Subject: inspection vehicle for our hire fleet

We hire out underwater equipment to harbour crews, dam operators and salvage firms. We need a small tethered inspection ROV with cameras, lights, scanning sonar and a gripper, about 200 a year. Hirers drag it over rubble, leave its lights on in air at up to 40 °C, and pull it out by the tether. That pull can reach 130 N.

It works in fresh and sea water down to 150 m, sealed to IP68. With sonar but without gripper, ropes, leads and plugs it must stay within 360 x 260 x 300 mm (length, width, height). Ready to dive, it must weigh no more than 5 kg in air. If power fails, it must rise by itself.

We want 20 N of forward pull and 3.5 N upwards. The pilot must see ahead, to 70° up and down, and astern, where the tether runs. The gripper must take objects up to 45 mm across and hold 0.35 kg (weight in water) while we haul in the tether.

It must work with what we own. The control case gives 48 V DC, 300 W and 6 A at most, and speaks CAN and balanced video. The tethers are 76 m long, or 152 m joined, with two 2.5 mm² power cores, an eight-pin plug and a snap hook. The sonar has a 55 mm body that stands 47 mm above its seat, and below it a foot 42 mm across and 32 mm long, with two M4 threads 26 mm apart. It needs a clear view all round.

Between hires, depot staff must change propellers, shaft seals and lamps with hand tools, without opening the compartment that holds the electronics.

You are a turning and milling shop. Any mould must be a plain two-part one without slides, and your tumbler can't take pieces as long as the vehicle.

**Design reasoning**

**What 150 m and a hire fleet ask**

The sea presses with 1.5 MPa. The tether may jerk with 130 N, about 3 g on 4.4 kg. At 152 m the power cores have 2.1 ohms there and back, so 4.8 A leaves only 38 V of the 48 V. Every load must therefore give its rating from 37 V up. The 5 kg limit also limits displacement: a vehicle that floats can't displace much more than 5 litres.

**Three slim tubes instead of one**

I want the thrusters 176 mm apart, for steering. One round hull round both 32 mm motors would be at least 208 mm across. At 200 mm long it displaces 6.8 litres, too much for 5 kg. Thrusters close together behind a narrow hull would block the view astern. Separate thrusters and lamps on an open frame need four wet leads, which rubble will catch.

So the electronics lie in a 100 mm hull with a dome at each end. A 54 mm pod on each side has a lamp in front and a thruster behind. Two hollow M8 x 1 studs clamp each pod through an aluminium saddle, and the forward one carries the wires in its 5 mm bore.

With open bores a flooded pod would flood the hull, and changing a lamp would open the electronics to the air. So all four bores are cast full of epoxy, 29 mm long, before the studs go in. Inside it each wire is bared and tinned for 4 mm, each at its own depth, so that no water creeps along the strands. The sea's 29 N shears the epoxy by only 29 / (π x 5 x 29) = 0.06 MPa. Round the shanks the saddle's O-rings seal: squeezed to 1.55 mm they would spread to 2.36 mm, but their recesses leave 2.25 mm, so they press on the stud as well.

The hull is 6061-T6, turned, with a 3.5 mm wall that is thinned to 2 mm where there are no ports. Even at 2 mm over its full 208 mm, a plain tube buckles at 2.6 x 69,000 x (2/98)^2.5 / (2.12 - 0.06) = 5 MPa.

**Domes that don't depend on bolt tension**

A face seal would need the tie rods to squeeze acrylic, which creeps. Each dome seals in its bore instead: a 2 mm cord in a 1.55 mm gap is squeezed by 22%. An aluminium retainer bears on the hull ring, metal to metal, and holds the flange with 0.2 mm of play. The 4 mm shell carries about 1.5 x 48² / (2 x 46 x 4) = 9 MPa, of the 100 or so that acrylic bears in compression. Allowing for small flaws in its shape, it would buckle at about 0.37 x 3,000 x (4 / 46)² = 8 MPa. The domes are injection moulded, and their seal bores are turned.

**Thrust and shaft seals**

Each pod propeller, with its seals, is estimated to need 0.065 N m at 5,000 rpm for 12 N. A 36 V coreless motor gives 0.07 N m directly, without a reducer. The current limit of 2.1 A allows 2.1 x 0.057 = 0.12 N m for short peaks.

The sea pushes on the 4.5 mm seal track with 24 N, so with thrust the bearing takes 36 N. It is a hardened 624, lying dry behind the seals.

Seals pressed straight into the tail cone would have to be prised out past the shaft's polished track. Two lip seals with oil between them sit in a 14 mm cartridge instead, which comes out through the guard once propeller, nut and washer are off. The lips run at π x 0.0045 x 5,000 / 60 = 1.2 m/s, against 1.5 allowed.

The three propellers all differ, so they are sintered in nylon without moulds. The acetal guard leaves 1.2 mm round the blade tips.

**Going up and down**

Two vertical thrusters outside the pods would break the 260 mm width. A single one stands over the hull in a well through the float. Its wash leaves by notches on both sides and through slots in the saddles. It needs about 0.039 N m, and its motor gives 0.04. A honeycomb grille of 0.8 mm stainless keeps fingers and coarse weed out.

**Float and trim**

The float is rigid foam of 200 kg/m³. About 0.9 litre lifts 0.9 x 0.8 x 9.81 = 7 N. It is foamed in a two-part mould, so its upper bores have 1° of draft. The walls of notches and cable tunnel lean 3°, because the mould halves shut on each other there.

The sonar stands on the float's nose, and its lead stays below the scanning head. Seven stainless plates trim the vehicle for fresh water. They are 38 mm wide: at 40 mm they would weigh 13 g more in water, and the 11 g of the jaws' capacitor and the studs' epoxy, which displace nothing, would take 0.1 N off the lift that is left. Sea water adds about 1 N of lift, which three more plates take up.

**Seeing past the retaining ring**

A servo tilts the front camera by 80° each way. From the dome's centre, a line of sight at 80° would run into the retainer. The tilt axis lies 14 mm further forward, so that line leaves the dome about 10 mm ahead of the ring. Camera and lens weigh under 0.1 kg and lie within 25 mm of the axis, so they need less than 0.025 N m of the servo's 0.15. A second servo focuses through 28 and 40 teeth, with 0.05 N m; the lens thread's friction is to be tested. A fixed camera with LEDs looks astern.

**A grip that doesn't squeeze objects out**

On simple pivots, fingers 68 mm long would each lean 19° on a 45 mm object and push it out if friction fell below 0.35. Parallelogram links keep the jaws parallel.

A 16 mm gearmotor turns an M4 screw that locks itself. With 250 N on the rod, each jaw gets about 250 / 2 x 9 / 40 = 28 N, less friction in the pins. Holding 3.4 N at a friction of 0.3 takes 3.4 / (2 x 0.3) = 6 N. In a 3 g jerk, 0.4 kg of steel takes (3.4 + 0.4 x 29) / 0.6 = 25 N. Two thrust bearings carry the screw, each good for 660 N against a peak of 350 N.

A screw that locks itself also holds its load when the power fails, and more than about 30 g would then sink the vehicle. So a capacitor on the power board opens the jaws. The rod's whole 6.2 mm take 3.1 s at 2 mm/s, and at the motor's current limit 12 x 0.43 x 3.1 = 16 J. Five cells of 3 F in series make 0.6 F, and give 0.6 x (11.5² - 8²) / 2 = 20 J.

**Skid and tether pull**

One 5052 sheet, 2.5 mm thick, is laser cut, and both runners are bent down by 45°. It is too long for the tumbler, so its edges are brushed to 0.3 mm. The tether's hook takes a wire rope loop on the skid's tail. The pull goes through skid and retainers to the hull, and the plug's lead stays slack.

**Power, boards and leads**

Motors, servos, cameras, MR11 lamps, bearings, seals and wet connectors are bought. The power board has a fuse for each branch and a current limit for each motor; a processor board stands above it, and a small LED board is aft. Full thrust and light take 180 W. With every load at its limit at once it is 5.2 x 48 = 250 W, which at the 41 V behind 76 m of tether means about 6 A. Tether and accessory leads enter by a block on the hull's top. Boards, motors and lamps have plugs and slack, so they are connected outside their tubes.

**Assembly and service**

Pods go on first, while a tool can still reach the stud nuts through the empty hull. Then come termination block, vertical drive, pod drives and lamps, boards, camera, domes and tie rods. Cartridges, guards and propellers follow. After a leak test come skid, gripper and float.

Lamp cones unscrew by hand. The vertical propeller and its seal can be reached once the float is off, which is held by one screw.

**Check against the brief**

- Size: met, about 320 x 236 x 268 mm with sonar, within 360 x 260 x 300 mm.
- Mass, 5 kg: met on an estimate of 4.3 kg, 4.4 kg with leads, and 4.5 kg with the plates for sea water; to be weighed.
- 150 m and IP68: hull and domes have margin by calculation; seals, float and all housings to be pressure tested.
- Pull: 24 N forward and 4.3 N up are estimates, to be tested. The vertical motor has almost no torque to spare. If it gives less than 3.5 N, motor and propeller must change.
- Rising without power: estimated at just under 0.3 N in fresh water; to be trimmed and tested in both waters. The float's squeeze at 1.5 MPa and the tether's weight in water, which the buyer must give, aren't counted and must be worked out. With more than about 30 g in the jaws the vehicle would sink, so the capacitor opens them when the supply fails: 20 J against 16 J by calculation, to be tested under load. The load is then lost, which the buyer should know, and one that snags on the jaws still holds the vehicle down: may the hirers then haul it up? Switching off the control case opens the jaws too, so the load must be landed first.
- View: met ahead, 80° up, and astern. Downward it is met only in part: the camera tilts by 80°, but from about 45°, or 30° with the jaws shut, the gripper hides the middle of the picture. Can the hirers take it off for dives that must look down to 70°, clamp a short bar of the same weight in water in its place and blank the open socket, which carries the sonar's 48 V, or do they need a second camera?
- Gripper: 50 mm opening for 45 mm objects, met; 0.35 kg held by calculation, to be tested on slimy objects. Jerks leave only 3 N, less pin friction, so the jaws must be shut at the motor's limit, with 39 N. The full load tips the nose down by an estimated 35 to 40°, since no thruster controls pitch. Can the hirers work so, or must a second vertical thruster hold the nose up?
- Tether pull, 130 N: the rope breaks at 1.3 kN; skid, screws and retainers are to be pull tested.
- Supply and tethers: met at full thrust and light, with 4.2 A at 76 m, and 4.8 A and 38 V at 152 m. With every load at its limit the current just reaches 6 A at 76 m, with nothing to spare, so the motors' current limits must come down. At 152 m it would pass 6 A, so the controller eases the thrusters once the voltage falls below 37 V, at (48 - 37) / 2.1 = 5.2 A; both are to be tested. CAN, video and sonar each have a pair in the eight-pin plug, to be tried on the control case.
- Sonar fit and view: met, with a 43 mm recess 32 mm deep and screws 26 mm apart; the transducer starts 27 mm above the float, and its lead rises to only about 20 mm above the float.
- Lights in air: the controller dims them to 6 W after 60 s out of the water or less than 1 m deep; by estimate the cones stay under 95 °C in air at 50 °C, and polycarbonate softens near 145 °C; cone temperature to be tested.
- Depot service: met for propellers, and for lamps and the pods' shaft seals, since the sealed studs keep the hull shut while a pod is open; the studs are to be tested at 1.5 MPa from the pod's side. Missed for the vertical shaft seal, which closes the hull itself. Lamps and shaft seals need a dry bench and a leak test afterwards. The vertical motor must get a pressure-tight can inside the hull, whose room, cooling and access to the coupling's set screw are to be worked out. The can displaces no water, so ballast must come off for its weight, or it may use up the 0.3 N that lets the vehicle rise. The model below has neither this can nor the bar and blanking plug that the view may call for, and can't be released before the can is in it.
- Yearly 200, plain moulds and short tumbler: met; float, domes and lamp cones need no slides, and only the skid is too long to tumble.

Three more points remain open. Changing a pod tube means emptying the hull. The gripper's clamps clear the ground by only 7 mm, and its lead by about 11 mm, where rubble can catch them: they need a guard, or longer runners, for which 32 mm of height is left. The power board's temperature at full thrust is still to be measured.

design.py (build123d, millimetres) builds the pieces and their assembly, and ends with product, the parts list, where each made piece names the folder of its shop programs. Its other words: bodies: what moves as one, the first standing still; joins: how the copies of a body hold; joints: a tree, each at 0 in the pose drawn; stops: copies that meet at the end of a range; loops: pins that close a linkage; couples: gears, screws, belts and cables; cables: drawn only; order: each copy with the way it comes from, and how far; show: about six seconds of the product at work; along: threaded on before the wire is fixed; yearly: how many are made in a year; spec: the ratings, loads, sizes and flows of such a product; drives: what moves each axis; tools: tool points with their payload. Part 1 of 4:

FILE: design.py
"""Tethered micro inspection ROV with scanning sonar and parallel gripper. X forward, Y to port, Z up."""
import functools
from math import acos, asin, atan, copysign, cos, degrees, pi, radians, sin, sqrt, tan

from build123d import *


# ---- Skid
SKID_T, SKID_BEND_R, SKID_ANGLE = 2.5, 3, 45
DECK_HALF_L, DECK_HALF_W = 124, 32
WING_L, WING_TIP_X, WING_TIP_S, RUNNER_HALF_L = 75, 159, 33, 102
WING_HOLE_D, WING_HOLE_X, WING_EYE_D, WING_EYE_X = 39, 120, 3, 150
WINDOW_L, WINDOW_FROM, WINDOW_TO, WINDOW_R = 150, 5, 62, 9
SKID_SCREW_Y = 24
SKID_EDGE = 0.3  # cut edges are broken by so much on both faces
RELIEF_X, RELIEF_TAB_R, EYE_T, EYE_L, ROPE_D, FERRULE_L = -131, 10, 2, 24, 1.5, 9  # the tether's strain relief
DECK_Z = (SKID_BEND_R + SKID_T) - SKID_BEND_R * cos(radians(SKID_ANGLE)) + WING_L * sin(radians(SKID_ANGLE))
BALLAST_L, BALLAST_W, BALLAST_T, BALLAST_COUNT = 34, 38, 4, 7  # for fresh water; each plate takes 0.34 N off the buoyancy
BALLAST_X = BALLAST_L / 2 - DECK_HALF_L  # right aft, where it balances sonar and gripper
BALLAST_PITCH, BALLAST_STUD_L = 22, 45  # room for eight plates
TRIM_X, TRIM_STUD_L = -15, 25  # near the centre of buoyancy and clear of the gripper, with room for four plates; sea water takes three

# ---- Hull
HULL_R, HULL_BORE_R, HULL_HALF, HULL_SEAL_R, SPIGOT_L = 50, 46.5, 104, 47, 10
BAY_R, BAY_RAMP, BAYS = 48, 1.5, ((-90, -42), (-3, 7), (70, 90))  # the wall is thinned where it has no port
RING_T, RING_BORE_R, WEB_R, WEB_T, WEB_SCREW_R, WEB_GAP_W = 6, 41.2, 36, 4.5, 39.5, 64
RING_GROOVE_W, SQUEEZED = 2.7, 1.55  # groove for a 2 mm cord
DOME_SEAL_R, DOME_SEAL_L = 44, 4  # a bore seal, whose squeeze doesn't depend on the tie rods
KEY_W, KEY_T, KEY_FLOOR, KEY_FROM, KEY_TO, KEYWAY_W, KEY_TAP_L = 6, 3.8, 48.6, -4, 10.7, 6.1, 5
DOME_R, DOME_WALL, DOME_X = 48, 4, 106
DOME_FLANGE_R, DOME_FLANGE_T, DOME_PLAY = 48.6, 5, 0.2  # the flange is captive in the retainer, but not clamped
DOME_GATE_X = DOME_FLANGE_R - 0.6  # a flat on the flange keeps the gate's vestige, 0.5 at most, off the retainer
KEY_STEP_X, KEY_STEP = RING_T - 0.2, DOME_FLANGE_R + 0.5 - KEY_FLOOR
RETAINER_R, RETAINER_BORE_R, RETAINER_T, FOOT_DROP, FOOT_HALF_W = 52.5, 47.5, 8, 55, 30
REBATE_R, REBATE_L = DOME_FLANGE_R + DOME_PLAY, DOME_FLANGE_T + DOME_PLAY
ROD_R, ROD_ANGLE, ROD_L, ROD_THREAD = 55, 32, 246, 14
H = DECK_Z + FOOT_DROP  # height of the three tube axes
WEB_X, FACE_X = HULL_HALF - SPIGOT_L, HULL_HALF + RING_T
NOSE_X = FACE_X + RETAINER_T
TOP_FLAT, TOP_FLAT_D, SIDE_FLAT, SEAT_D = 48.4, 25, 49.2, 21  # port seats
WELL_X, POST_X = 29, -17
SENSOR_X = POST_X  # before the sensor goes in, a 1/4 in hexagon shank through its port drives the stem's nut

# ---- Pods
POD_Y, POD_R, POD_BORE_R, POD_AFT, POD_FORE = 88, 27, 24, -5, 79
POD_SEAL_R, POD_SEAL_L, POD_THREAD, POD_THREAD_L, PLUG_L = 24.5, 6, 48, 12.5, 12  # M48 x 1 for the lamp holder
POD_MOUTH_R, POD_MOUTH_L, TAIL_PLUG_L = 24.75, 8, 14  # the tail cone is pushed in, and its O-ring passes the screw holes untouched
POD_SCREW_IN, POD_SCREW_ANGLES, TAIL_SCREW_ANGLES, TAIL_TAP_L = 4, (-60, 60), (120, 240), 3.6
TAIL_DRILL_L = TAIL_TAP_L + 0.8  # leaves 1 mm between the drill's point and the dry side
POD_FLAT, STUD_XS, SADDLE_W = 25.6, (18, 59), 17
SADDLE_T = POD_Y - POD_FLAT - SIDE_FLAT
SADDLE_SLOT = (22, 9)  # lets the vertical thruster's wash through
STUD_PITCH, STUDS_X = STUD_XS[1] - STUD_XS[0], sum(STUD_XS) / 2
STUD_D, STUD_BORE, STUD_L, STUD_THREAD_L = 8, 5, 27, 8  # M8 x 1
STUD_HEAD_D, STUD_HEAD_T, STUD_FLATS = 13, 2.2, 11
BAR_L, BAR_W, BAR_T, BAR_FLOOR, BAR_SLOT_W = 55, 15, 3.6, 1.6, STUD_FLATS + 0.15
CROWN_W, CROWN_T = 15, 2.5
TAIL_FLANGE_T, COLLAR_THREAD = 5, 50  # M50 x 1 under guard and lamp cone
GUARD_L, GUARD_R, GUARD_BORE_R, GUARD_RING_L = 68, 30, 28.5, 17
GUARD_WINDOW_FROM, GUARD_WINDOW_TO, GUARD_WINDOW_R = 11, 48, 12
STRUTS, STRUT_W = 3, 16
STRUT_R, STRUT_TO = 19, 38  # the struts are deep on the inside, and taper off ahead of the blades; 140 N from the side closes the tip gap
WINDOW_FLOOR = STRUT_R * cos(pi / STRUTS) - 1
HOLDER_FLANGE_T, HOLDER_L, HOLDER_SEAL_R, BULKHEAD_Z, BULKHEAD_T = 2, 20, 24, 9, 3
CONE_R, CONE_COLLAR_L, CONE_L, CONE_WALL = 27.5, 18, 81, 3.5
SOCKET_T, SOCKET_PITCH = 8, 12  # GU4 lamp socket
LEAD_HOLE_D, SPANNER_HOLE_D, SPANNER_PITCH = 8, 5, 32  # in the lamp holder's bulkhead
POD_PLUG_XS, POD_PLUG_L, POD_LOOP_R = (72, 79), 16, 19.5  # plugs and service loops of motor and lamp

# ---- Drive line: stations along each shaft, from the motor side of its bearing
SHAFT_D, SHAFT_FROM, SHAFT_TO, SHAFT_THREAD_FROM, SHAFT_FLAT = 4, -18, 40, 28, 1.6
TRACK_D, TRACK_RAMP = 4.5, (26.8, 27.8)  # the lips pass the M4 thread on a fitting sleeve, and ride up a 14 degree ramp onto their track
BEARING_D, BEARING_W, BEARING_SPLIT_D = 13, 5, 6.9  # 624
MOUNT_THREAD, MOUNT_SHOULDER, MOUNT_FLANGE_T, MOTOR_FACE = 16, -11.5, 3, -32
MOUNT_PILOT_L = 2.3  # the mount's nose is centred in the bearing's own seat
LIFT_SPRING_L = 0.8  # the lift mount stops on the hull's wall; a wave spring on its nose seats the bearing with 32 to 58 N, against 29 N of sea and thrust
GLAND_FROM, GLAND_TO, CAVITY_FROM = MOUNT_SHOULDER - LIFT_SPRING_L + TOP_FLAT - HULL_BORE_R, 15, 8
COUPLING_D, COUPLING_L, GRUB_STATIONS = 10, 27, (-15, -23)
MOTOR_D, MOTOR_L, SHORT_MOTOR_L, MOTOR_PITCH, MOTOR_PILOT_D, TERMINAL_PITCH = 32, 57, 42, 25, 13, 4
MOTOR_SHAFT_D, MOTOR_SHAFT_L, MOTOR_FLAT = 4, 13, 1.6
CARTRIDGE_D, SLEEVE_FROM, SLEEVE_TO, LIP_D, LIP_W, BACKUP_D = 14, 16, 27, 9, 3, 5
SEAL_WASHER_T, NUT_GAP, PROP_D, PROP_PITCH, BLADES, HUB_D, HUB_L = 1, 1, 55, 32, 3, 10, 14
LIFT_PROP_D, LIFT_PROP_PITCH = 46, 33
OIL_TO = SLEEVE_TO - LIP_W - 1.6
NUT_FROM = SLEEVE_TO + SEAL_WASHER_T + NUT_GAP
HUB_FROM = NUT_FROM + 3.2
DRIVE_X, LIFT_Z = -26, TOP_FLAT - GLAND_FROM

# ---- Float, sonar and termination: heights above the hull axis
FLOAT_X, FLOAT_L, FLOAT_W, FLOAT_FULLNESS, FLOAT_FROM, FLOAT_TO, FLOAT_EDGE_R = 2, 230, 106, 2.5, 36, 109, 6
FLOAT_SADDLE_R, FLOAT_END_R, FLOAT_PAD_XS, FLOAT_DRAFT = 51, 53.5, (-58, 72), 1
FLOAT_DENSITY = 200  # kg/m3; it crushes at about twice the 15 bar of the rated depth
WELL_D, GRILLE_D, GRILLE_T, GRILLE_SEAT = 49, 53, 0.8, 1.5
GRILLE_PITCH, GRILLE_WEB, GRILLE_RINGS = 7.2, 0.8, 4
NOTCH_X, NOTCH_W, NOTCH_TOP = 32, 47, 51
SHUT_OFF = 3  # the walls of notches and tunnel lean out from their roofs, where the mould's halves shut on each other
FLARE_ROWS = ((48, 46, 102, 8), (80, 40, 46, 19.5))  # height, length, width, corner: the well forks over the hull into the whole of both notches
POCKET_X, POCKET_D, POCKET_DEPTH, POST_BORE_D, POST_TOP, RIM_R = -72, 59, 22, 15, 99, 1.5
TUNNEL_W, TUNNEL_TOP = 26, 89
SONAR_X, SONAR_D, SONAR_CAP_D, SONAR_BODY_H, SONAR_H = 88, 55, 48, 23, 47
SONAR_FOOT_D, SONAR_FOOT_L, SONAR_PITCH, SONAR_SCREW_Z = 42, 32, 26, 63
SONAR_PORT_X, SONAR_PORT_Y, SONAR_PORT_Z = -34, 9, 9
SONAR_SEAM, SONAR_PLUG_RIBS = (SONAR_CAP_D - 1.2, SONAR_BODY_H + 2, SONAR_BODY_H + 2.8), 12
BLOCK_AFT, BLOCK_TOP, BLOCK_FOOT, BLOCK_W, TETHER_Z, PORT_Z, CHANNEL_D = -48, 85, 2, 20, 76, 60, 7
PEG_X, PEG_D, LEDGE_L = POST_X - 20, 6, 10  # the peg keys the block to the hull, the ledge keeps the accessory port level
STEM_D, STEM_BORE, STEM_FROM, STEM_COLLAR_R, STEM_FLATS = 12, 8, 37, 11.5, 20.6  # M12 x 1, 13/16 in wrench
STEM_WASHER_T = 2  # lifts the nut out of the bore's crown, so that a socket grips all of it
PORT_L, PLUG_BODY_L, PLUG_W, PLUG_H = 58, 32, 24, 14
LEDGE_TOP = PORT_Z - PLUG_H / 2 - 0.1
ENTRIES, ENTRY_L, ENTRY_D, ENTRY_PILOT_D, ENTRY_PILOT_L, BOOT_L = (TETHER_Z, PORT_Z), 15, 10, 12, 7, 18  # push-in bore seals
ENTRY_DRILL_L, WIRE_SLEEVE_L, WIRE_SLEEVE_X = 16, 11, POST_X - 3.5

# ---- Camera, about its tilt axis
TILT_X, TILT_RANGE, FOCUS_RANGE = 120, 80, 60
CAMERA_SIDE, CAMERA_BACK, CAMERA_PITCH = 20, -10, 14
CRADLE_PORT, CRADLE_STBD, CHEEK_T, CRADLE_WALL, STOP_R = 13.5, -21, 3, 2.5, 6.5
ARM_T, ARM_PORT, ARM_STBD, ARM_H = 4, 16, -21.3, 18
MODULE, LENS_TEETH, PINION_TEETH, GEAR_X, GEAR_W, BACKLASH = 0.5, 40, 28, 10.5, 3, 0.08
FOCUS_DROP = MODULE * (LENS_TEETH + PINION_TEETH) / 2
TILT_SERVO = dict(nose=6, tail=17, wide=12, high=20, ear=4, spline=4.8)
FOCUS_SERVO = dict(nose=4.5, tail=15.5, wide=8.6, high=17, ear=4, spline=4)
SERVO_EAR_T, SERVO_HOLE, SERVO_BOSS, FOCUS_SERVO_X = 1.5, 2.8, 2, 8
HORN_D, HORN_L, HORN_W, HORN_T = 7, 8.5, 4, 1.7

# ---- Electronics
CHASSIS_T, SHELF_Z, SHELF_W, SHELF_TO, WALL_TOP = 2, -24, 68, 8, 14
BOARD_X, BOARD_L, BOARD_W, BOARD_T, BOARD_HOLES = -38, 90, 70, 1.6, (82, 56)
STANDOFF_L, SPACER_L, REAR_SPACER_L = 8, 30, 22  # the tether's plug needs 25 to come off
SHELF_WINDOW, SHELF_WINDOW_XS, DESICCANT_X = (20, 44, 4), (-68, -8), -42
POWER_Z = SHELF_Z - CHASSIS_T + STANDOFF_L
LOGIC_Z = POWER_Z + BOARD_T + SPACER_L
LED_BOARD_L, LED_BOARD_W, LED_BOARD_PITCH = 60, 40, 50
LED_BOARD_X = -WEB_X - REAR_SPACER_L
POWER_SOCKETS = dict(tether=(15, 29), accessory=(3, -30), starboard=(29, -30), port=(29, 30), lift=(16, -30), link=(-40, 0))
LOGIC_SOCKETS = dict(tether=(39, 4), sonar=(39, -9), camera=(30, -22), tilt=(30, 28), pressure=(20, -28), rear=(-24, 22), link=(-40, 0))
LED_SOCKET, LOOP_X = (0, 15), -72
LED_LOOP_X, LED_LOOP_Z = LED_BOARD_X - 17, 31  # the leads clear the mated JST PH plugs, 8 high, before they bend
FRONT_PLUG_X, FRONT_PLUG, FRONT_LOOP_XS = 75, (9, 4.5, 12), (86, 49)  # camera and tilt leads part just inside the front mouth
CAMERA_PLUG_Z, TILT_PLUG_Y, TILT_PLUG_Z, FOLD = 38, 21, 27, 8

# ---- Gripper
GRIP_Z, GRIP_D, GRIP_BORE, GRIP_AFT, GRIP_FORE, GRIP_SCREW_IN = H - 90, 23, 19, 20, 168, 4
GRIP_MOUTH_D, GRIP_MOUTH_L, GRIP_TAP_L = 20.4, 6.5, 4.7  # the O-rings pass the screw holes untouched
GRIP_DRILL_L = GRIP_TAP_L + 0.9  # leaves 0.8 mm between the drill's point and the nose's bore
GRIP_SEAL_D, GRIP_SEAL_L, GRIP_SLIP_R = 19.5, 14.5, GRIP_BORE / 2 - 0.2  # the seal lands are bored with the mouths; what lies further in clears the bore as drawn
GRIP_SCREW_ANGLES, GRIP_PILOT_R = (90, 210, 330), GRIP_MOUTH_D / 2 - 0.05
CAP_X, HEAD_SCREW_X, STUB_FLAT = GRIP_AFT - 12, 6.5, 5.3
CLAMP_XS, CLAMP_L, CLAMP_W, CLAMP_PITCH, CLAMP_GAP, CLAMP_CAP_H = (52, 100), 14, 44, 36, 0.5, 7
RIDGE_L, RIDGE_D = 3, 24.5
GRIP_BEARING_X, GRIP_MOTOR_X, GRIP_MOTOR_PITCH, LEAD, LEAD_END_X = 119, 98, 10, 0.7, 152
GEARMOTOR_L, GRIP_PLUG_X, GRIP_PLUG, GRIP_LOOP_R = 46, 40, (5, 3.5, 10), 8
THRUST_D, THRUST_W, THRUST_SEAT_T, THRUST_WEB = 10, 4, 1.3, 3  # an F4-10M thrust ball bearing on each side of the carrier's web
TOMMY_X, TOMMY_D = GRIP_BEARING_X - 2.8, 2.5  # a pin through carrier and lead screw holds the screw while its nut is set
PUSH_ROD_D, PUSH_ROD_AFT, ROD_SEAL_X, TONGUE_T = 6, 141, 173, 3
HEAD_L, HEAD_HALF_W, HEAD_H, MOUTH_FROM, LINK_H = 32, 23, 19, 11, 10
FINGER_PIVOT, LINK_OFFSET, LINK_L, LINK_W, PIN_D = (193, 9), (-7, 7.5), 40, 6.4, 3
LINK_ANGLE, LEVER_ANGLE = 20, -105
JAW_H, JAW_FACE, JAW_L, JAW_OPENING = 18, 6.5, 28, 50
JAW_WALL, JAW_POCKET, JAW_HEEL = 3, 9, 1
PAD_X, PAD_L, PAD_H, PAD_T, PAD_PROUD, PAD_R = 14.5, 24, 15, 1.5, 0.8, 2
TREAD, TREAD_PITCH, TREAD_LINES = 0.3, 2.5, (9, 5)

# ---- Turned grooves and thread reliefs: floor diameter, from, to
TAIL, TAIL_BACK = DRIVE_X - POD_AFT, DRIVE_X - POD_AFT + TAIL_FLANGE_T
NOSE_AFT, RELIEF, THIN_SQUEEZED = GRIP_BEARING_X + 2 * THRUST_W + THRUST_WEB, 1.6, 1.15
HULL_GROOVE = (2 * (HULL_SEAL_R - SQUEEZED), -6.5, -6.5 + RING_GROOVE_W)
DOME_GROOVE, RING_RECESS = (2 * (DOME_SEAL_R - SQUEEZED), RING_T + 0.8, RING_T + 0.8 + RING_GROOVE_W), (88, 0, WEB_T - SPIGOT_L)
ENTRY_GROOVE, ENTRY_NECK = (ENTRY_D - 2 * THIN_SQUEEZED, -12.8, -10.7), (10, -5, -2)
PLUG_GROOVE, PLUG_RELIEF = (2 * (POD_SEAL_R - THIN_SQUEEZED), -4.2, -2.1), (POD_THREAD - RELIEF, -7.5, -5.5)
TAIL_GROOVE, TAIL_RELIEF = (2 * (POD_BORE_R - THIN_SQUEEZED), TAIL - 12.6, TAIL - 10.5), (COLLAR_THREAD - RELIEF, TAIL_BACK, TAIL_BACK + 2)
HOLDER_GROOVE, HOLDER_RELIEF = (2 * (HOLDER_SEAL_R - SQUEEZED), 15.5, 15.5 + RING_GROOVE_W), (COLLAR_THREAD - RELIEF, HOLDER_FLANGE_T, HOLDER_FLANGE_T + 2)
CONE_RELIEF, GLAND_RELIEF = (COLLAR_THREAD + 0.4, 8.5, 10.5), (MOUNT_THREAD + 0.4, -0.3 - MOUNT_PILOT_L, -2.1 - MOUNT_PILOT_L)
GUARD_RELIEF = (COLLAR_THREAD + 0.4, 7, 9)
MOUNT_RELIEF = (MOUNT_THREAD - RELIEF, MOUNT_SHOULDER, MOUNT_SHOULDER + 2)
CLIP_GROOVE = (3.2, BEARING_W, BEARING_W + 0.65)  # DIN 6799
CARTRIDGE_GROOVE = (CARTRIDGE_D - 2 * THIN_SQUEEZED, CAVITY_FROM + 3, CAVITY_FROM + 5.1)
CAP_GROOVE = (GRIP_SEAL_D - 2 * THIN_SQUEEZED, GRIP_AFT + 9.5, GRIP_AFT + 11.6)
NOSE_GROOVE = (GRIP_SEAL_D - 2 * THIN_SQUEEZED, GRIP_FORE - 11.6, GRIP_FORE - 9.5)
ROD_GROOVE = (PUSH_ROD_D + 2.4, ROD_SEAL_X + 1, ROD_SEAL_X - 1)
CARRIER_THREAD, HEAD_THREAD, CARRIER_BORE, HEAD_STUB_L, PLATE_T = 16, 12, 13, 9, 6.5  # both pitch 1
NOSE_RELIEF, STUB_RELIEF = (CARRIER_THREAD - RELIEF, NOSE_AFT + 7, NOSE_AFT + 9), (HEAD_THREAD - RELIEF, GRIP_FORE, GRIP_FORE + 2)
CARRIER_RELIEF, PLATE_RELIEF = (CARRIER_THREAD + 0.4, NOSE_AFT + 2.5, NOSE_AFT + 0.5), (CARRIER_THREAD - RELIEF, 1.5, 3.1)
FACE_GROOVE = (18.3, 22.7)  # diameters, under the lift gland


def drive_pin_x(link_angle):
    """Where the push rod's pin stands when the fingers are at this angle."""
    return FINGER_PIVOT[0] + FINGER_PIVOT[1] * tan(radians(link_angle + LEVER_ANGLE + 90))


DRIVE_PIN_X = drive_pin_x(LINK_ANGLE)
ROD_SHUT = drive_pin_x(degrees(asin((JAW_FACE - FINGER_PIVOT[1]) / LINK_L))) - DRIVE_PIN_X
ROD_OPEN = drive_pin_x(degrees(asin((JAW_FACE + JAW_OPENING / 2 - FINGER_PIVOT[1]) / LINK_L))) - DRIVE_PIN_X

ON = (Align.CENTER, Align.CENTER, Align.MIN)
UNDER = (Align.CENTER, Align.CENTER, Align.MAX)


# ======== Sketch helpers
def polar(r, angle):
    return r * cos(radians(angle)), r * sin(radians(angle))


def outline(*points):
    """A closed face through (x, y) points; (x, y, radius) is reached by an arc, clockwise if the radius is positive."""
    edges = []
    for a, b in zip(points, points[1:] + points[:1]):
        p, q = Vector(*a[:2]), Vector(*b[:2])
        if len(b) == 3:
            bulge = copysign(abs(b[2]) - sqrt(b[2] ** 2 - (q - p).length ** 2 / 4), b[2])
            edges.append(Edge.make_three_point_arc(p, (p + q) / 2 + Vector(0, 0, 1).cross(q - p).normalized() * bulge, q))
        else:
            edges.append(Edge.make_line(p, q))
    return Face(Wire(edges))


def half_section(*points):
    """The (radius, z) outline of a turned piece."""
    return Plane.XZ * outline(*points)


def groove(r, sizes, beyond=None):
    """From radius r down into a groove, and up again to the same radius or another."""
    floor, start, end = sizes
    return (r, start), (floor / 2, start), (floor / 2, end), (beyond or r, end)


def middle(sizes):
    return (sizes[1] + sizes[2]) / 2


def hexagon(flats, z=0):
    return Plane.XY.offset(z) * outline(*[polar(flats / sqrt(3), 60 * k) for k in range(6)])


def gear_outline(teeth):
    """Involute teeth, 20 degrees, the first one on +X."""
    pitch = MODULE * teeth / 2
    base, root, tip = pitch * cos(radians(20)), pitch - 1.25 * MODULE, pitch + MODULE
    involute = lambda r: tan(acos(min(base / r, 1))) - acos(min(base / r, 1))
    half = lambda r: degrees((pi * MODULE / 2 - BACKLASH) / (2 * pitch) + involute(pitch) - involute(r))
    edges = []
    for k in range(teeth):
        at = lambda r, side, step=0: polar(r, 360 * (k + step) / teeth + side * half(r))
        edges += [Edge.make_three_point_arc(at(root, -1), at(pitch, -1), at(tip, -1)), Edge.make_line(at(tip, -1), at(tip, 1)),
                  Edge.make_three_point_arc(at(tip, 1), at(pitch, 1), at(root, 1)), Edge.make_line(at(root, 1), at(root, -1, 1))]
    return Face(Wire(edges))


def float_outline(z):
    """The float's oval at height z, drawn in by its draft."""
    lean = (z - FLOAT_FROM) * tan(radians(FLOAT_DRAFT))
    a, b, n = FLOAT_L / 2 - lean, FLOAT_W / 2 - lean, FLOAT_FULLNESS
    ways = [polar(1, 15 * k) for k in range(12, 36)]
    points = [(FLOAT_X + a * c / (abs(c) ** n + abs(s) ** n) ** (1 / n), b * s / (abs(c) ** n + abs(s) ** n) ** (1 / n), z) for c, s in ways]
    return Face(Wire([Edge.make_spline([Vector(p) for p in points], periodic=True)]))


def gland_bore():
    """Cartridge cavity, bearing seat and mount thread, from the wet end inward"""
    cavity, seat, thread = CARTRIDGE_D / 2, BEARING_D / 2, MOUNT_THREAD / 2
    return [(cavity + 0.4, GLAND_TO), (cavity, GLAND_TO - 1), (cavity, CAVITY_FROM), (BACKUP_D / 2, CAVITY_FROM), (BACKUP_D / 2, 6.5), (5.5, 6.5), (5.5, BEARING_W),
            (seat, BEARING_W), (seat, -MOUNT_PILOT_L), *groove(seat + 0.3, GLAND_RELIEF, thread), (thread, GLAND_FROM)]


def radial_planes(x, r, angles=GRIP_SCREW_ANGLES):
    return [Plane((*polar(r, a), x), z_dir=(*polar(1, a), 0)) for a in angles]


def bay(start, end):
    return (HULL_BORE_R, start), (BAY_R, start + BAY_RAMP), (BAY_R, end - BAY_RAMP), (HULL_BORE_R, end)


# ======== Hull
def make_hull_tube():
    """Along Z, with +Y up."""
    mouth = [(HULL_BORE_R, HULL_HALF - SPIGOT_L - 2), (HULL_SEAL_R, HULL_HALF - SPIGOT_L - 1), (HULL_SEAL_R, HULL_HALF - 1.5),
             (HULL_SEAL_R + 0.6, HULL_HALF), (HULL_R - 0.3, HULL_HALF), (HULL_R, HULL_HALF - 0.3)]
    with BuildPart() as tube:
        revolve(half_section(*mouth, *[(r, -z) for r, z in reversed(mouth)], *[point for ends in BAYS for point in bay(*ends)]).rotate(Axis.Z, -45), Axis.Z)
        with BuildSketch(Plane((0, -KEY_FLOOR, 0), (0, 0, 1), (0, -1, 0))):  # keyways
            with GridLocations(2 * HULL_HALF, 0, 2, 1):
                SlotCenterToCenter(-2 * KEY_FROM, KEYWAY_W)
        extrude(amount=5, mode=Mode.SUBTRACT)
        with Locations(Plane((0, TOP_FLAT, PEG_X), z_dir=(0, 1, 0))):
            Cylinder(PEG_D / 2 + 0.1, 5, align=ON, mode=Mode.SUBTRACT)
        with Locations(*[Plane((0, TOP_FLAT, x), z_dir=(0, 1, 0)) for x in (WELL_X, POST_X)]):
            Cylinder(TOP_FLAT_D / 2 + 0.5, 5, align=ON, mode=Mode.SUBTRACT)
        for x, d in ((WELL_X, MOUNT_THREAD + 0.2), (POST_X, STEM_D + 0.2)):
            with Locations(Plane((0, HULL_BORE_R, x), z_dir=(0, 1, 0))):
                Cylinder(SEAT_D / 2, 3, align=UNDER, mode=Mode.SUBTRACT)
                Cylinder(d / 2, 10, mode=Mode.SUBTRACT)
        for side in (-1, 1):
            with BuildSketch(Plane((side * SIDE_FLAT, 0, STUDS_X), (0, 0, 1), (side, 0, 0))):
                SlotCenterToCenter(STUD_PITCH, 20)
            extrude(amount=5, mode=Mode.SUBTRACT)
            with Locations(*[Plane((side * SIDE_FLAT, 0, x), z_dir=(side, 0, 0)) for x in STUD_XS]):
                Cylinder(STUD_D / 2 + 0.1, 10, mode=Mode.SUBTRACT)
        with Locations(Plane((0, -SIDE_FLAT, SENSOR_X), z_dir=(0, -1, 0))):
            Cylinder(11.5, 5, align=ON, mode=Mode.SUBTRACT)
            Cylinder(STUD_D / 2 + 0.1, 10, mode=Mode.SUBTRACT)
    return tube.part


def make_hull_ring():
    """Z = 0 bears on the tube's end; the lip in front centres and seals the dome."""
    spigot, lip, top = HULL_SEAL_R - 0.04, DOME_SEAL_R - 0.1, RING_T + DOME_SEAL_L + 0.5
    with BuildPart() as ring:
        revolve(half_section((WEB_R, -SPIGOT_L), (spigot - 0.5, -SPIGOT_L), (spigot, 1 - SPIGOT_L), *groove(spigot, HULL_GROOVE),
                             (spigot, 0), (HULL_R - 0.3, 0), (HULL_R, 0.3), (HULL_R, RING_T - 0.3), (HULL_R - 0.1, RING_T), (lip, RING_T),
                             *groove(lip, DOME_GROOVE), (lip, top - 0.6), (lip - 0.4, top), (RING_BORE_R, top), *groove(RING_BORE_R, RING_RECESS, WEB_R)), Axis.Z)
        with BuildSketch(Plane.XY.offset(-SPIGOT_L)) as gap:  # the web stays only where chassis and camera bear
            Circle(RING_RECESS[0] / 2 - 0.3)
            Rectangle(WEB_GAP_W, 2 * HULL_R, mode=Mode.INTERSECT)
            fillet([v for v in gap.vertices() if abs(v.X) > WEB_GAP_W / 2 - 1], 5)
        extrude(amount=WEB_T, mode=Mode.SUBTRACT)
        with Locations((0, 0, -SPIGOT_L)), PolarLocations(WEB_SCREW_R, 2):
            Cylinder(1.5, WEB_T, align=ON, mode=Mode.SUBTRACT)
        with Locations(Plane((0, -KEY_FLOOR, RING_T / 2), (1, 0, 0), (0, 1, 0))):  # keyway and the key's blind screw hole
            Box(KEYWAY_W, RING_T + 2, 3, align=UNDER, mode=Mode.SUBTRACT)
            Cylinder(1.5, KEY_TAP_L, align=ON, mode=Mode.SUBTRACT)
            Cylinder(1.25, KEY_TAP_L + 0.9, align=ON, mode=Mode.SUBTRACT)
    return ring.part


def make_hull_key():
    """Screwed under a hull ring, it clocks tube, ring and retainer. X = 0 is the tube's end, Z = 0 the keyway's floor"""
    with BuildPart() as key:
        with Locations((KEY_FROM, 0)):
            Box(KEY_TO - KEY_FROM, KEY_W, KEY_T, align=(Align.MIN, Align.CENTER, Align.MIN))
        chamfer(key.edges().filter_by(Axis.Z), 0.5)
        with Locations((KEY_STEP_X, 0)):  # steps over the dome's flange
            Box(KEY_TO, KEY_W, KEY_STEP, align=(Align.MIN, Align.CENTER, Align.MIN), mode=Mode.SUBTRACT)
        with Locations((RING_T / 2, 0)):
            Cylinder(1.6, KEY_T, align=ON, mode=Mode.SUBTRACT)
    return key.part


def dome_shell(*bore, depth=0):
    """Z = 0 bears on the hull ring. Without a bore it is the dome as moulded."""
    centre, inner = DOME_X - FACE_X, DOME_R - DOME_WALL
    with BuildPart() as dome:
        revolve(half_section((sqrt(inner ** 2 - (depth - centre) ** 2), depth, inner), *bore, (DOME_FLANGE_R, 0), (DOME_FLANGE_R - 0.05, DOME_FLANGE_T),
                             (sqrt(DOME_R ** 2 - (DOME_FLANGE_T - centre) ** 2), DOME_FLANGE_T), (0, centre + DOME_R, -DOME_R), (0, centre + inner)), Axis.Z)
        with Locations(Pos(DOME_GATE_X, 0) * Rot(0, -0.6, 0)):  # gate flat, with its draft
            Box(2, DOME_R, 3 * DOME_FLANGE_T, align=(Align.MIN, Align.CENTER, Align.CENTER), mode=Mode.SUBTRACT)
    return dome.part


def make_dome():
    return dome_shell((DOME_SEAL_R, DOME_SEAL_L), (DOME_SEAL_R, 1), (DOME_SEAL_R + 0.55, 0), depth=DOME_SEAL_L + 1.5)


def retaining_ring(rod_angle):
    """Z = 0 bears on the hull ring: the loads of tie rods, skid and tether go from metal to metal, past the dome."""
    with BuildPart() as ring:
        with BuildSketch():
            Circle(RETAINER_R)
            with PolarLocations(ROD_R, 2, rod_angle):
                add(outline((-10, -12), (2.7, -4.2), (2.7, 4.2, -5), (-10, 12)))
            with Locations((0, 10 - FOOT_DROP)):
                RectangleRounded(2 * FOOT_HALF_W, 20, 2)
            Circle(RETAINER_BORE_R, mode=Mode.SUBTRACT)
            with PolarLocations(ROD_R, 2, rod_angle):
                Circle(2.15, mode=Mode.SUBTRACT)
        extrude(amount=RETAINER_T)
        Cylinder(REBATE_R, REBATE_L, align=ON, mode=Mode.SUBTRACT)
        with Locations((0, -RETAINER_R)):  # keyway
            Box(KEYWAY_W, 12, REBATE_L, align=ON, mode=Mode.SUBTRACT)
        with Locations(Plane((0, -FOOT_DROP, RETAINER_T / 2), (1, 0, 0), (0, 1, 0))), GridLocations(2 * SKID_SCREW_Y, 0, 2, 1):
            Cylinder(1.5, 6.5, align=ON, mode=Mode.SUBTRACT)
            Cylinder(1.25, 8, align=ON, mode=Mode.SUBTRACT)
    return ring.part


def make_front_retainer():
    return retaining_ring(ROD_ANGLE)


def make_rear_retainer():
    return retaining_ring(-ROD_ANGLE)


def make_tie_rod():
    with BuildPart() as rod:
        Cylinder(2, ROD_L, align=ON)
        chamfer(rod.edges().filter_by(GeomType.CIRCLE), 0.5)
    return rod.part


# ======== Pods
def make_pod_tube():
    """Along Z at the vehicle's own stations; the flat toward the hull is on +X."""
    rim = [(POD_R - 0.3, 0), (POD_R, 0.3)]
    fore = [(POD_THREAD / 2, POD_SEAL_L + 0.5), (POD_SEAL_R, POD_SEAL_L), (POD_SEAL_R, 1.2), (POD_SEAL_R + 0.5, 0), *rim]
    aft = [(POD_BORE_R, POD_MOUTH_L + 1.8), (POD_MOUTH_R, POD_MOUTH_L), (POD_MOUTH_R, 0.6), (POD_MOUTH_R + 0.4, 0), *rim]
    with BuildPart() as tube:
        revolve(half_section(*[(r, POD_FORE - z) for r, z in fore], *[(r, POD_AFT + z) for r, z in reversed(aft)]).rotate(Axis.Z, 45), Axis.Z)
        with Locations(*radial_planes(POD_AFT + POD_SCREW_IN, POD_R, POD_SCREW_ANGLES)):
            Cylinder(1.6, 8, mode=Mode.SUBTRACT)
        with BuildSketch(Plane((POD_FLAT, 0, STUDS_X), (0, 0, 1), (1, 0, 0))):
            SlotCenterToCenter(STUD_PITCH, 20)
        extrude(amount=5, mode=Mode.SUBTRACT)
        with Locations(*[Plane((POD_FLAT, 0, x), z_dir=(1, 0, 0)) for x in STUD_XS]):
            Cylinder(STUD_D / 2 + 0.1, 10, mode=Mode.SUBTRACT)
    return tube.part


def make_pod_saddle():
    with BuildPart() as saddle:
        with BuildSketch():
            SlotCenterToCenter(STUD_PITCH, SADDLE_W)
            with GridLocations(STUD_PITCH, 0, 2, 1):
                Circle(STUD_D / 2 + 0.1, mode=Mode.SUBTRACT)
        extrude(amount=SADDLE_T)
        with Locations((0, 0, 0), (0, 0, SADDLE_T)), GridLocations(STUD_PITCH, 0, 2, 1):
            Cylinder(6.25, 2 * SQUEEZED, mode=Mode.SUBTRACT)  # so narrow that the O-ring presses on the stud too
        with BuildSketch(Plane.XZ):
            with Locations((0, SADDLE_T / 2)):
                SlotOverall(*SADDLE_SLOT)
        extrude(amount=SADDLE_W, both=True, mode=Mode.SUBTRACT)
    return saddle.part


def make_hollow_stud():
    """Z = 0 bears on the stud bar, whose slot holds the head by its flats. The bore is cast full of epoxy, which isn't drawn"""
    r, head, bore = STUD_D / 2, STUD_HEAD_D / 2, STUD_BORE / 2
    with BuildPart() as stud:
        revolve(half_section((bore, 0.4 - STUD_HEAD_T), (bore + 0.4, -STUD_HEAD_T), (head - 0.3, -STUD_HEAD_T), (head, 0.3 - STUD_HEAD_T), (head, 0), (r, 0),
                             (r, STUD_L - 0.7), (r - 0.7, STUD_L), (bore + 0.4, STUD_L), (bore, STUD_L - 0.4)), Axis.Z)
        with GridLocations(0, STUD_FLATS + 4, 1, 2):
            Box(STUD_HEAD_D, 4, 8, mode=Mode.SUBTRACT)
    return stud.part


def crowned(bore_r, wide, thick):
    """Across a piece that beds in a bore along X; Z = 0 is the bore."""
    edge = bore_r - sqrt(bore_r ** 2 - (wide / 2) ** 2)
    return Plane.YZ * outline((-wide / 2, edge), (wide / 2, edge, -bore_r), (wide / 2, thick), (-wide / 2, thick))


def make_stud_bar():
    """Beds in the pod's bore behind both seals, gives the studs a flat seat and keeps them from turning"""
    with BuildPart() as bar:
        extrude(crowned(POD_BORE_R, BAR_W, BAR_T), BAR_L / 2, both=True)
        with Locations((0, 0, BAR_FLOOR)):
            Box(BAR_L, BAR_SLOT_W, BAR_T, align=ON, mode=Mode.SUBTRACT)
        with GridLocations(STUD_PITCH, 0, 2, 1):
            Cylinder(STUD_D / 2 + 0.1, 2 * BAR_T, mode=Mode.SUBTRACT)
    return bar.part


def make_crown_washer():
    """Beds in the hull's bore, and lifts the nut's flat seat to where a socket or spanner grips all of it"""
    with BuildPart() as washer:
        extrude(crowned(HULL_BORE_R, CROWN_W, CROWN_T), CROWN_W / 2, both=True)
        Cylinder(STUD_D / 2 + 0.1, 3 * CROWN_T, mode=Mode.SUBTRACT)
    return washer.part


def make_tail_cone():
    """Two screws in blind holes, on the wet side of its O-ring, hold it in the pod and against turning."""
    back, thread, tip = TAIL_BACK, COLLAR_THREAD / 2, TAIL - TAIL_PLUG_L
    seal, pilot, step = POD_BORE_R - 0.04, POD_MOUTH_R - 0.04, TAIL - POD_MOUTH_L + 0.5
    with BuildPart() as cone:
        revolve(half_section(*gland_bore(), (16, GLAND_FROM), (18.5, GLAND_FROM - 3), (18.5, step + 0.5), (21.5, step + 0.5), (21.5, tip), (seal - 0.4, tip), (seal, tip + 0.6),
                             *groove(seal, TAIL_GROOVE), (seal, step - 1), (pilot, step), (pilot, TAIL),
                             (POD_R - 0.3, TAIL), (POD_R, TAIL + 0.3), (POD_R, back - 0.3), *groove(POD_R - 0.3, TAIL_RELIEF, thread),
                             (thread, back + 6.3), (thread - 0.7, back + 7), (20, back + 7), (12, back + 13), (9, GLAND_TO)), Axis.Z)
        with Locations(*radial_planes(TAIL - POD_SCREW_IN, pilot, TAIL_SCREW_ANGLES)):
            Cylinder(1.5, 2 * TAIL_TAP_L, mode=Mode.SUBTRACT)
            Cylinder(1.25, 2 * TAIL_DRILL_L, mode=Mode.SUBTRACT)
    return cone.part


def make_guard():
    """Z = 0 bears on the tail cone; one strut lies on +X. Propeller and seal cartridge come out through its ring."""
    thread, ring = COLLAR_THREAD / 2, GUARD_L - GUARD_RING_L
    with BuildPart() as guard:
        revolve(half_section((POD_R - 0.3, 0), (thread, 0), *groove(thread, GUARD_RELIEF, STRUT_R), (STRUT_R, STRUT_TO), (GUARD_BORE_R, ring), (GUARD_BORE_R, GUARD_L),
                             (GUARD_R - 0.4, GUARD_L), (GUARD_R, GUARD_L - 0.4), (GUARD_R, ring), (POD_R, 0.3)), Axis.Z)
        for k in range(STRUTS):  # half a window on each side of a strut
            with BuildSketch(Plane((0, 0, (GUARD_WINDOW_FROM + GUARD_WINDOW_TO) / 2), (0, 0, 1), (*polar(1, 360 * k / STRUTS), 0)).offset(WINDOW_FLOOR)):
                with GridLocations(0, STRUT_W + 2 * GUARD_R, 1, 2):
                    RectangleRounded(GUARD_WINDOW_TO - GUARD_WINDOW_FROM, 2 * GUARD_R, GUARD_WINDOW_R)
            extrude(amount=GUARD_R, mode=Mode.SUBTRACT)
    return guard.part


def make_lamp_holder():
    """Z = 0 bears on the pod tube. It is screwed in bare and for good, with a pin spanner and thread locker, at 20 N m."""
    thread, seal, plug, land = COLLAR_THREAD / 2, HOLDER_SEAL_R - 0.05, POD_THREAD / 2, POD_SEAL_R - 0.04
    with BuildPart() as holder:
        revolve(half_section((0, BULKHEAD_Z - BULKHEAD_T), (21.7, BULKHEAD_Z - BULKHEAD_T), (21.7, -PLUG_L), (plug - 0.7, -PLUG_L), (plug, 0.7 - PLUG_L),
                             *groove(plug, PLUG_RELIEF, land), *groove(land, PLUG_GROOVE), (land, 0), (POD_R, 0), *groove(POD_R, HOLDER_RELIEF, thread),
                             (thread, 10), (seal, 11), *groove(seal, HOLDER_GROOVE),
                             (seal, HOLDER_L - 0.8), (seal - 0.5, HOLDER_L), (21, HOLDER_L), (21, BULKHEAD_Z), (0, BULKHEAD_Z)), Axis.Z)
        Cylinder(LEAD_HOLE_D / 2, 2 * HOLDER_L, mode=Mode.SUBTRACT)
        with PolarLocations(SPANNER_PITCH / 2, 4):
            Cylinder(SPANNER_HOLE_D / 2, 2 * HOLDER_L, mode=Mode.SUBTRACT)
        with GridLocations(SOCKET_PITCH, 0, 2, 1):
            Cylinder(1, 2 * HOLDER_L, mode=Mode.SUBTRACT)
    return holder.part


def lamp_cone_blank():
    """As moulded, with stock in the collar's bore."""
    inner, nose = CONE_R - CONE_WALL, CONE_L - CONE_COLLAR_L
    with BuildPart() as cone:
        with BuildSketch(Plane.XZ):
            with BuildLine():
                outside = EllipticalCenterArc((0, CONE_COLLAR_L), CONE_R, nose, start_angle=3, arc_size=87)
                inside = EllipticalCenterArc((0, CONE_COLLAR_L), inner - 0.4, nose - CONE_WALL, start_angle=3, arc_size=87)
                Polyline(outside @ 0, (CONE_R + 0.3, 0), (inner - 0.2, 0), inside @ 0)
                Line(outside @ 1, inside @ 1)
            make_face()
        revolve(axis=Axis.Z)
    return cone.part


def make_lamp_cone():
    blank, thread = lamp_cone_blank(), COLLAR_THREAD / 2
    with BuildPart() as cone:
        add(blank)
        revolve(half_section((0, 0), (thread, 0), *groove(thread, CONE_RELIEF, HOLDER_SEAL_R + 0.5), (HOLDER_SEAL_R, 12),
                             (HOLDER_SEAL_R, CONE_COLLAR_L + 0.5), (HOLDER_SEAL_R - 1, CONE_COLLAR_L + 2), (0, CONE_COLLAR_L + 2)), Axis.Z, mode=Mode.SUBTRACT)
    return cone.part


# ======== Drive line, the same in all three thrusters
def make_lift_gland():
    foot = TOP_FLAT_D / 2
    with BuildPart() as gland:
        revolve(half_section(*gland_bore(), (foot, GLAND_FROM), (foot, GLAND_FROM + 2.5), (17.5, GLAND_FROM + 2.5), (17.5, GLAND_FROM + 7.5),
                             (11, GLAND_FROM + 7.5), (9, GLAND_TO)), Axis.Z)
        extrude(hexagon(31.75), amount=GLAND_TO + 1, both=True, mode=Mode.INTERSECT)  # 1-1/4 in wrench
        with BuildSketch(Plane.XY.offset(GLAND_FROM)):
            Circle(FACE_GROOVE[1] / 2)
            Circle(FACE_GROOVE[0] / 2, mode=Mode.SUBTRACT)
        extrude(amount=THIN_SQUEEZED, mode=Mode.SUBTRACT)
    return gland.part


def make_motor_mount():
    """Its nose retains the bearing's outer ring; the slot reaches the coupling's set screws"""
    thread, flange = MOUNT_THREAD / 2, MOTOR_FACE + MOUNT_FLANGE_T
    pilot, nose = MOTOR_PILOT_D / 2 + 0.01, BEARING_D / 2 - 0.015
    with BuildPart() as mount:
        revolve(half_section((5.5, 0), (5.5, MOTOR_FACE + 4.5), (pilot, MOTOR_FACE + 4.5), (pilot, MOTOR_FACE + 0.4), (pilot + 0.4, MOTOR_FACE), (MOTOR_D / 2, MOTOR_FACE),
                             (MOTOR_D / 2, flange), (9.5, flange), *groove(9.5, MOUNT_RELIEF, thread),
                             (thread, -1.4 - MOUNT_PILOT_L), (thread - 0.7, -0.7 - MOUNT_PILOT_L), (nose, -0.7 - MOUNT_PILOT_L), (nose, -0.2), (nose - 0.2, 0)), Axis.Z)
        with Locations((0, 0, MOTOR_FACE)), GridLocations(0, MOTOR_PITCH, 1, 2):
            Cylinder(1.7, MOUNT_FLANGE_T, align=ON, mode=Mode.SUBTRACT)
        with BuildSketch(Plane((0, 0, sum(GRUB_STATIONS) / 2), (0, 0, 1), (1, 0, 0))):
            SlotCenterToCenter(GRUB_STATIONS[0] - GRUB_STATIONS[1], 5)
        extrude(amount=10, mode=Mode.SUBTRACT)
    return mount.part


def make_coupling():
    r, bore = COUPLING_D / 2, SHAFT_D / 2 + 0.01
    with BuildPart() as coupling:
        revolve(half_section((bore, 0), (bore, -COUPLING_L), (r - 0.3, -COUPLING_L), (r, 0.3 - COUPLING_L),
                             (r, -11), (3.2, -9), (3.2, 0)), Axis.Z)
        with Locations(*[Plane((0, 0, s), z_dir=(1, 0, 0)) for s in GRUB_STATIONS]):
            Cylinder(1.5, r + 1, align=ON, mode=Mode.SUBTRACT)
    return coupling.part


def make_shaft():
    r = SHAFT_D / 2
    with BuildPart() as shaft:
        revolve(half_section((0, SHAFT_FROM), (r - 0.3, SHAFT_FROM), (r, SHAFT_FROM + 0.3), *groove(r, CLIP_GROOVE, TRACK_D / 2), (TRACK_D / 2, TRACK_RAMP[0]), (r, TRACK_RAMP[1]),
                             (r, SHAFT_TO - 0.5), (r - 0.5, SHAFT_TO), (0, SHAFT_TO)).rotate(Axis.Z, 180), Axis.Z)
        with Locations((SHAFT_FLAT + 1, 0, SHAFT_FROM)):
            Box(2, SHAFT_D, 12, mode=Mode.SUBTRACT)
    return shaft.part


def make_cartridge_body():
    r, lip = CARTRIDGE_D / 2 - 0.04, LIP_D / 2
    with BuildPart() as body:
        revolve(half_section((lip + 0.2, CAVITY_FROM), (r - 0.4, CAVITY_FROM), (r, CAVITY_FROM + 0.8), *groove(r, CARTRIDGE_GROOVE),
                             (r, SLEEVE_FROM), (5.5, SLEEVE_FROM), (5.5, SLEEVE_FROM + 3.6), (5.2, SLEEVE_FROM + 4), (3.5, SLEEVE_FROM + 4),
                             (3.5, CAVITY_FROM + LIP_W), (lip, CAVITY_FROM + LIP_W), (lip, CAVITY_FROM + 0.4)), Axis.Z)
    return body.part


def make_cartridge_sleeve():
    """The green-tinted oil chamber; the oil isn't drawn"""
    r, lip = CARTRIDGE_D / 2, LIP_D / 2
    with BuildPart() as sleeve:
        revolve(half_section((5.53, SLEEVE_FROM), (r, SLEEVE_FROM), (r, SLEEVE_TO - 0.8), (r - 0.8, SLEEVE_TO), (lip + 0.2, SLEEVE_TO), (lip, SLEEVE_TO - 0.4), (lip, SLEEVE_TO - LIP_W),
                             (BACKUP_D / 2, SLEEVE_TO - LIP_W), (BACKUP_D / 2, OIL_TO), (5.1, OIL_TO), (5.53, OIL_TO - 0.4)), Axis.Z)
    return sleeve.part


def propeller(diameter, pitch, hand):
    """Three blades of constant pitch. At Z = 0 its insert is jammed against the nut with 1 N m, eight times the motor's peak either way."""
    tip = diameter / 2
    rows = ((0.12, 0.3, 2.4), (0.35, 0.48, 2), (0.6, 0.7, 1.7), (0.8, 0.68, 1.5), (0.93, 0.44, 1.3), (0.99, 0.16, 1.1))  # radius and chord in tip radii, thickness
    with BuildPart() as blade:
        for radius, chord, thick in rows:
            slope = atan(pitch / (2 * pi * radius * tip))
            with BuildSketch(Plane((radius * tip, 0, 5.5), (0, cos(slope), hand * sin(slope)), (1, 0, 0))):
                SlotOverall(chord * tip, thick)
        loft()
    with BuildPart() as screw:
        revolve(half_section((0, 0), (HUB_D / 2, 0), (HUB_D / 2, HUB_L - 3.5), (1.5, HUB_L, -3.5), (0, HUB_L)).rotate(Axis.Z, 60), Axis.Z)
        with PolarLocations(0, BLADES):
            add(blade.part)
        Cylinder(2.46, 9.5, align=ON, mode=Mode.SUBTRACT)
    return screw.part


def make_port_propeller():
    return propeller(PROP_D, PROP_PITCH, 1)


def make_starboard_propeller():
    return propeller(PROP_D, PROP_PITCH, -1)


def make_lift_propeller():
    return propeller(LIFT_PROP_D, LIFT_PROP_PITCH, 1)


# ======== Float and termination
def archway(x, top, wide):
    """A way through the float from below, so wide at its rounded roof."""
    high = top - FLOAT_FROM + 5
    with BuildSketch() as way:
        with Locations((x, top)):
            Trapezoid(wide + 2 * high * tan(radians(SHUT_OFF)), high, 90 - SHUT_OFF, align=(Align.CENTER, Align.MAX))
        fillet(way.vertices().group_by(Axis.Y)[-1], 3)
    return way.sketch

@functools.cache
def float_underside():
    """All that is taken from the float from below: hull saddle, thruster outlets, cable tunnel and screw pockets."""
    notch, tunnel = archway(NOTCH_X, NOTCH_TOP, NOTCH_W), archway(0, TUNNEL_TOP, TUNNEL_W)
    with BuildPart() as room:
        with Locations((0, 0, FLOAT_FROM)):
            Box(2 * FLOAT_L, 2 * FLOAT_W, 100, align=UNDER)
        pads = [p for x in FLOAT_PAD_XS for p in ((FLOAT_SADDLE_R, x - 12), (HULL_R, x - 9), (HULL_R, x + 9), (FLOAT_SADDLE_R, x + 12))]
        end = [(FLOAT_SADDLE_R, HULL_HALF - 4), (FLOAT_END_R, HULL_HALF + 2), (FLOAT_END_R, FLOAT_L), (0, FLOAT_L)]
        revolve(Plane((0, 0, 0), (0, 0, -1), (0, -1, 0)) * outline(*[(r, -x) for r, x in reversed(end)], *pads, *end), Axis.X)
        extrude(Plane.XZ * notch, FLOAT_W, both=True)
        for z, *sizes in FLARE_ROWS:
            with BuildSketch(Plane((NOTCH_X, 0, z))):
                RectangleRounded(*sizes)
        loft()
        extrude(Plane.YZ.offset(POST_X + TUNNEL_W / 2) * tunnel, -FLOAT_L / 1.5)
        with Locations((SONAR_X, 0, SONAR_SCREW_Z)), GridLocations(0, SONAR_PITCH, 1, 2):
            Cone(7, 6.5, 20, align=UNDER)
    return room.part


@functools.cache
def float_top():
    """The oval block with all that is sunk into it from above."""
    lean = tan(radians(FLOAT_DRAFT))
    through = FLOAT_TO - FLOAT_FROM + 5
    sunk = [(POCKET_X, 0, POCKET_D, POCKET_DEPTH), (POST_X, 0, POST_BORE_D, FLOAT_TO - POST_TOP), (POST_X, 0, 9, 24), (WELL_X, 0, WELL_D + 1, through),
            (WELL_X, 0, GRILLE_D + 0.4, GRILLE_SEAT), (SONAR_X, 0, SONAR_FOOT_D + 1.4, SONAR_FOOT_L),
            *[(SONAR_X, side * SONAR_PITCH / 2, 8, 50) for side in (-1, 1)]]
    with BuildPart() as block:
        loft([float_outline(FLOAT_FROM - 2), float_outline(FLOAT_TO)], ruled=True)
        fillet(block.edges().group_by(Axis.Z)[-1], FLOAT_EDGE_R)
        for x, y, d, depth in sunk:
            with Locations((x, y, FLOAT_TO)):
                Cone(d / 2 - depth * lean, d / 2, depth, align=UNDER, mode=Mode.SUBTRACT)
        fillet([rim for rim in block.edges().filter_by(GeomType.CIRCLE).group_by(Axis.Z)[-1] if rim.arc_center.X < 0], RIM_R)
    return block.part


def make_float():
    top, underside = float_top(), float_underside()
    with BuildPart() as block:
        add(top)
        add(underside, mode=Mode.SUBTRACT)
    return block.part


def make_grille():
    """A honeycomb about the shaft; the outer cells are cut short by the rim."""
    steps, opening = range(-GRILLE_RINGS, GRILLE_RINGS + 1), (WELL_D + 1) / 2
    cells = [Vector(polar(i * GRILLE_PITCH, 30)) + Vector(0, j * GRILLE_PITCH) for i in steps for j in steps]
    with BuildSketch() as holes:
        with Locations(*[cell for cell in cells if cell.length < opening + 2]):
            RegularPolygon((GRILLE_PITCH - GRILLE_WEB) / 2, 6, major_radius=False)
        Circle(opening, mode=Mode.INTERSECT)
    with BuildPart() as grille:
        with BuildSketch():
            Circle(GRILLE_D / 2)
            add(holes.sketch, mode=Mode.SUBTRACT)
        extrude(amount=GRILLE_T)
    return grille.part


def make_termination_block():
    """About the stem, Z = 0 on the hull's flat. Of the stem's own metal, so that the clamp neither creeps nor slackens in the cold"""
    high, long = BLOCK_TOP - TOP_FLAT, POST_X - BLOCK_AFT
    with BuildPart() as block:
        with BuildSketch(Plane.XY.offset(BLOCK_FOOT)) as plan:
            Circle(TOP_FLAT_D / 2)
            Rectangle(long + LEDGE_L, BLOCK_W, align=(Align.MAX, Align.CENTER))
            fillet([v for v in plan.vertices() if -long < v.X < 0], 9)
        extrude(amount=high - BLOCK_FOOT)
        Cylinder(TOP_FLAT_D / 2, BLOCK_FOOT, align=ON)
        with Locations((-long, 0, LEDGE_TOP - TOP_FLAT)):
            Box(LEDGE_L, BLOCK_W, high, align=(Align.MAX, Align.CENTER, Align.MIN), mode=Mode.SUBTRACT)
        with Locations((PEG_X - POST_X, 0, 0.1)):
            Cylinder(PEG_D / 2, BLOCK_FOOT, align=ON)
        Cylinder(STEM_D / 2 + 0.1, high, align=ON, mode=Mode.SUBTRACT)
        with Locations((0, 0, 0), (0, 0, high)):
            Cylinder(8.6, 2 * SQUEEZED, mode=Mode.SUBTRACT)
        with Locations(*[Plane((-long, 0, z - TOP_FLAT), (0, 1, 0), (1, 0, 0)) for z in ENTRIES]):
            Cylinder(CHANNEL_D / 2, long, align=ON, mode=Mode.SUBTRACT)
            Cylinder(ENTRY_D / 2, ENTRY_DRILL_L, align=ON, mode=Mode.SUBTRACT)
            Cylinder(ENTRY_PILOT_D / 2, ENTRY_PILOT_L, align=ON, mode=Mode.SUBTRACT)
            with Locations((0, 0, ENTRY_PILOT_L)):
                Cone(ENTRY_D / 2 + 0.6, ENTRY_D / 2, 1, align=ON, mode=Mode.SUBTRACT)
            with Locations((0, 0, -middle(ENTRY_NECK))):  # a set screw from each side, on the wet side of the O-ring
                Cylinder(1.5, BLOCK_W, rotation=(0, 90, 0), mode=Mode.SUBTRACT)
    return block.part


def make_stem():
    """Hollow bolt of the termination block, and the float's post; Z = 0 under its collar"""
    r, foot, top = STEM_D / 2, STEM_FROM - BLOCK_TOP, POST_TOP - BLOCK_TOP
    with BuildPart() as stem:
        revolve(half_section((0, -4.5), (STEM_BORE / 2, -4.5), (STEM_BORE / 2, foot), (r - 0.7, foot), (r, foot + 0.7), (r, 0),
                             (STEM_COLLAR_R, 0), (STEM_COLLAR_R, 2.5), (STEM_COLLAR_R - 0.5, 3), (4, 3),
                             (4, top - 0.5), (3.5, top), (2.5, top), (2.5, top - 9), (2.1, top - 9), (2.1, top - 11), (0, top - 11)), Axis.Z)
        with Locations(*[Plane((0, 0, z - BLOCK_TOP), z_dir=(-1, 0, 0)) for z in ENTRIES]):
            Cylinder(CHANNEL_D / 2, r + 1, align=ON, mode=Mode.SUBTRACT)
        with GridLocations(0, STEM_FLATS + 4, 1, 2):
            Box(12, 4, 8, mode=Mode.SUBTRACT)
    return stem.part


# ======== Skid
def wing_outline():
    """One runner, flat: x along the vehicle, y down from the bend."""
    with BuildSketch() as wing:
        half = [(DECK_HALF_L, 0), (WING_TIP_X, WING_TIP_S, -110), (RUNNER_HALF_L, WING_L, -80)]
        add(outline(*half, (-RUNNER_HALF_L, WING_L), (-WING_TIP_X, WING_TIP_S, -80), (-DECK_HALF_L, 0, -110)))
        fillet([v for v in wing.vertices() if v.Y > 1], 5)
        with Locations((0, WING_TIP_S)):
            for x, d in ((WING_HOLE_X, WING_HOLE_D), (WING_EYE_X, WING_EYE_D)):
                with GridLocations(2 * x, 0, 2, 1):
                    Circle(d / 2, mode=Mode.SUBTRACT)
        with Locations((0, (WINDOW_FROM + WINDOW_TO) / 2)):
            RectangleRounded(WINDOW_L, WINDOW_TO - WINDOW_FROM, WINDOW_R, mode=Mode.SUBTRACT)
    return wing.sketch


def relief_tab():
    """The deck's tail, which carries the strain relief clear of ballast and retainer"""
    x, y = polar(RELIEF_TAB_R, 120)
    return outline((-DECK_HALF_L, 16), (RELIEF_X + x, y), (RELIEF_X + x, -y, -RELIEF_TAB_R), (-DECK_HALF_L, -16))


SKID_SCREWS = [(end * (FACE_X + RETAINER_T / 2), side * SKID_SCREW_Y) for end in (1, -1) for side in (-1, 1)]
CLAMP_SCREWS = [(x, side * CLAMP_PITCH / 2) for x in CLAMP_XS for side in (-1, 1)]
BALLAST_STUDS = [(BALLAST_X, side * BALLAST_PITCH / 2) for side in (-1, 1)]
TRIM_STUDS = [(TRIM_X, y) for _, y in BALLAST_STUDS]
DECK_HOLES = [*[(*p, 3.4) for p in SKID_SCREWS + CLAMP_SCREWS], *[(*p, 4) for p in BALLAST_STUDS + TRIM_STUDS], (RELIEF_X, 0, 5.4), (SENSOR_X, 0, 6)]
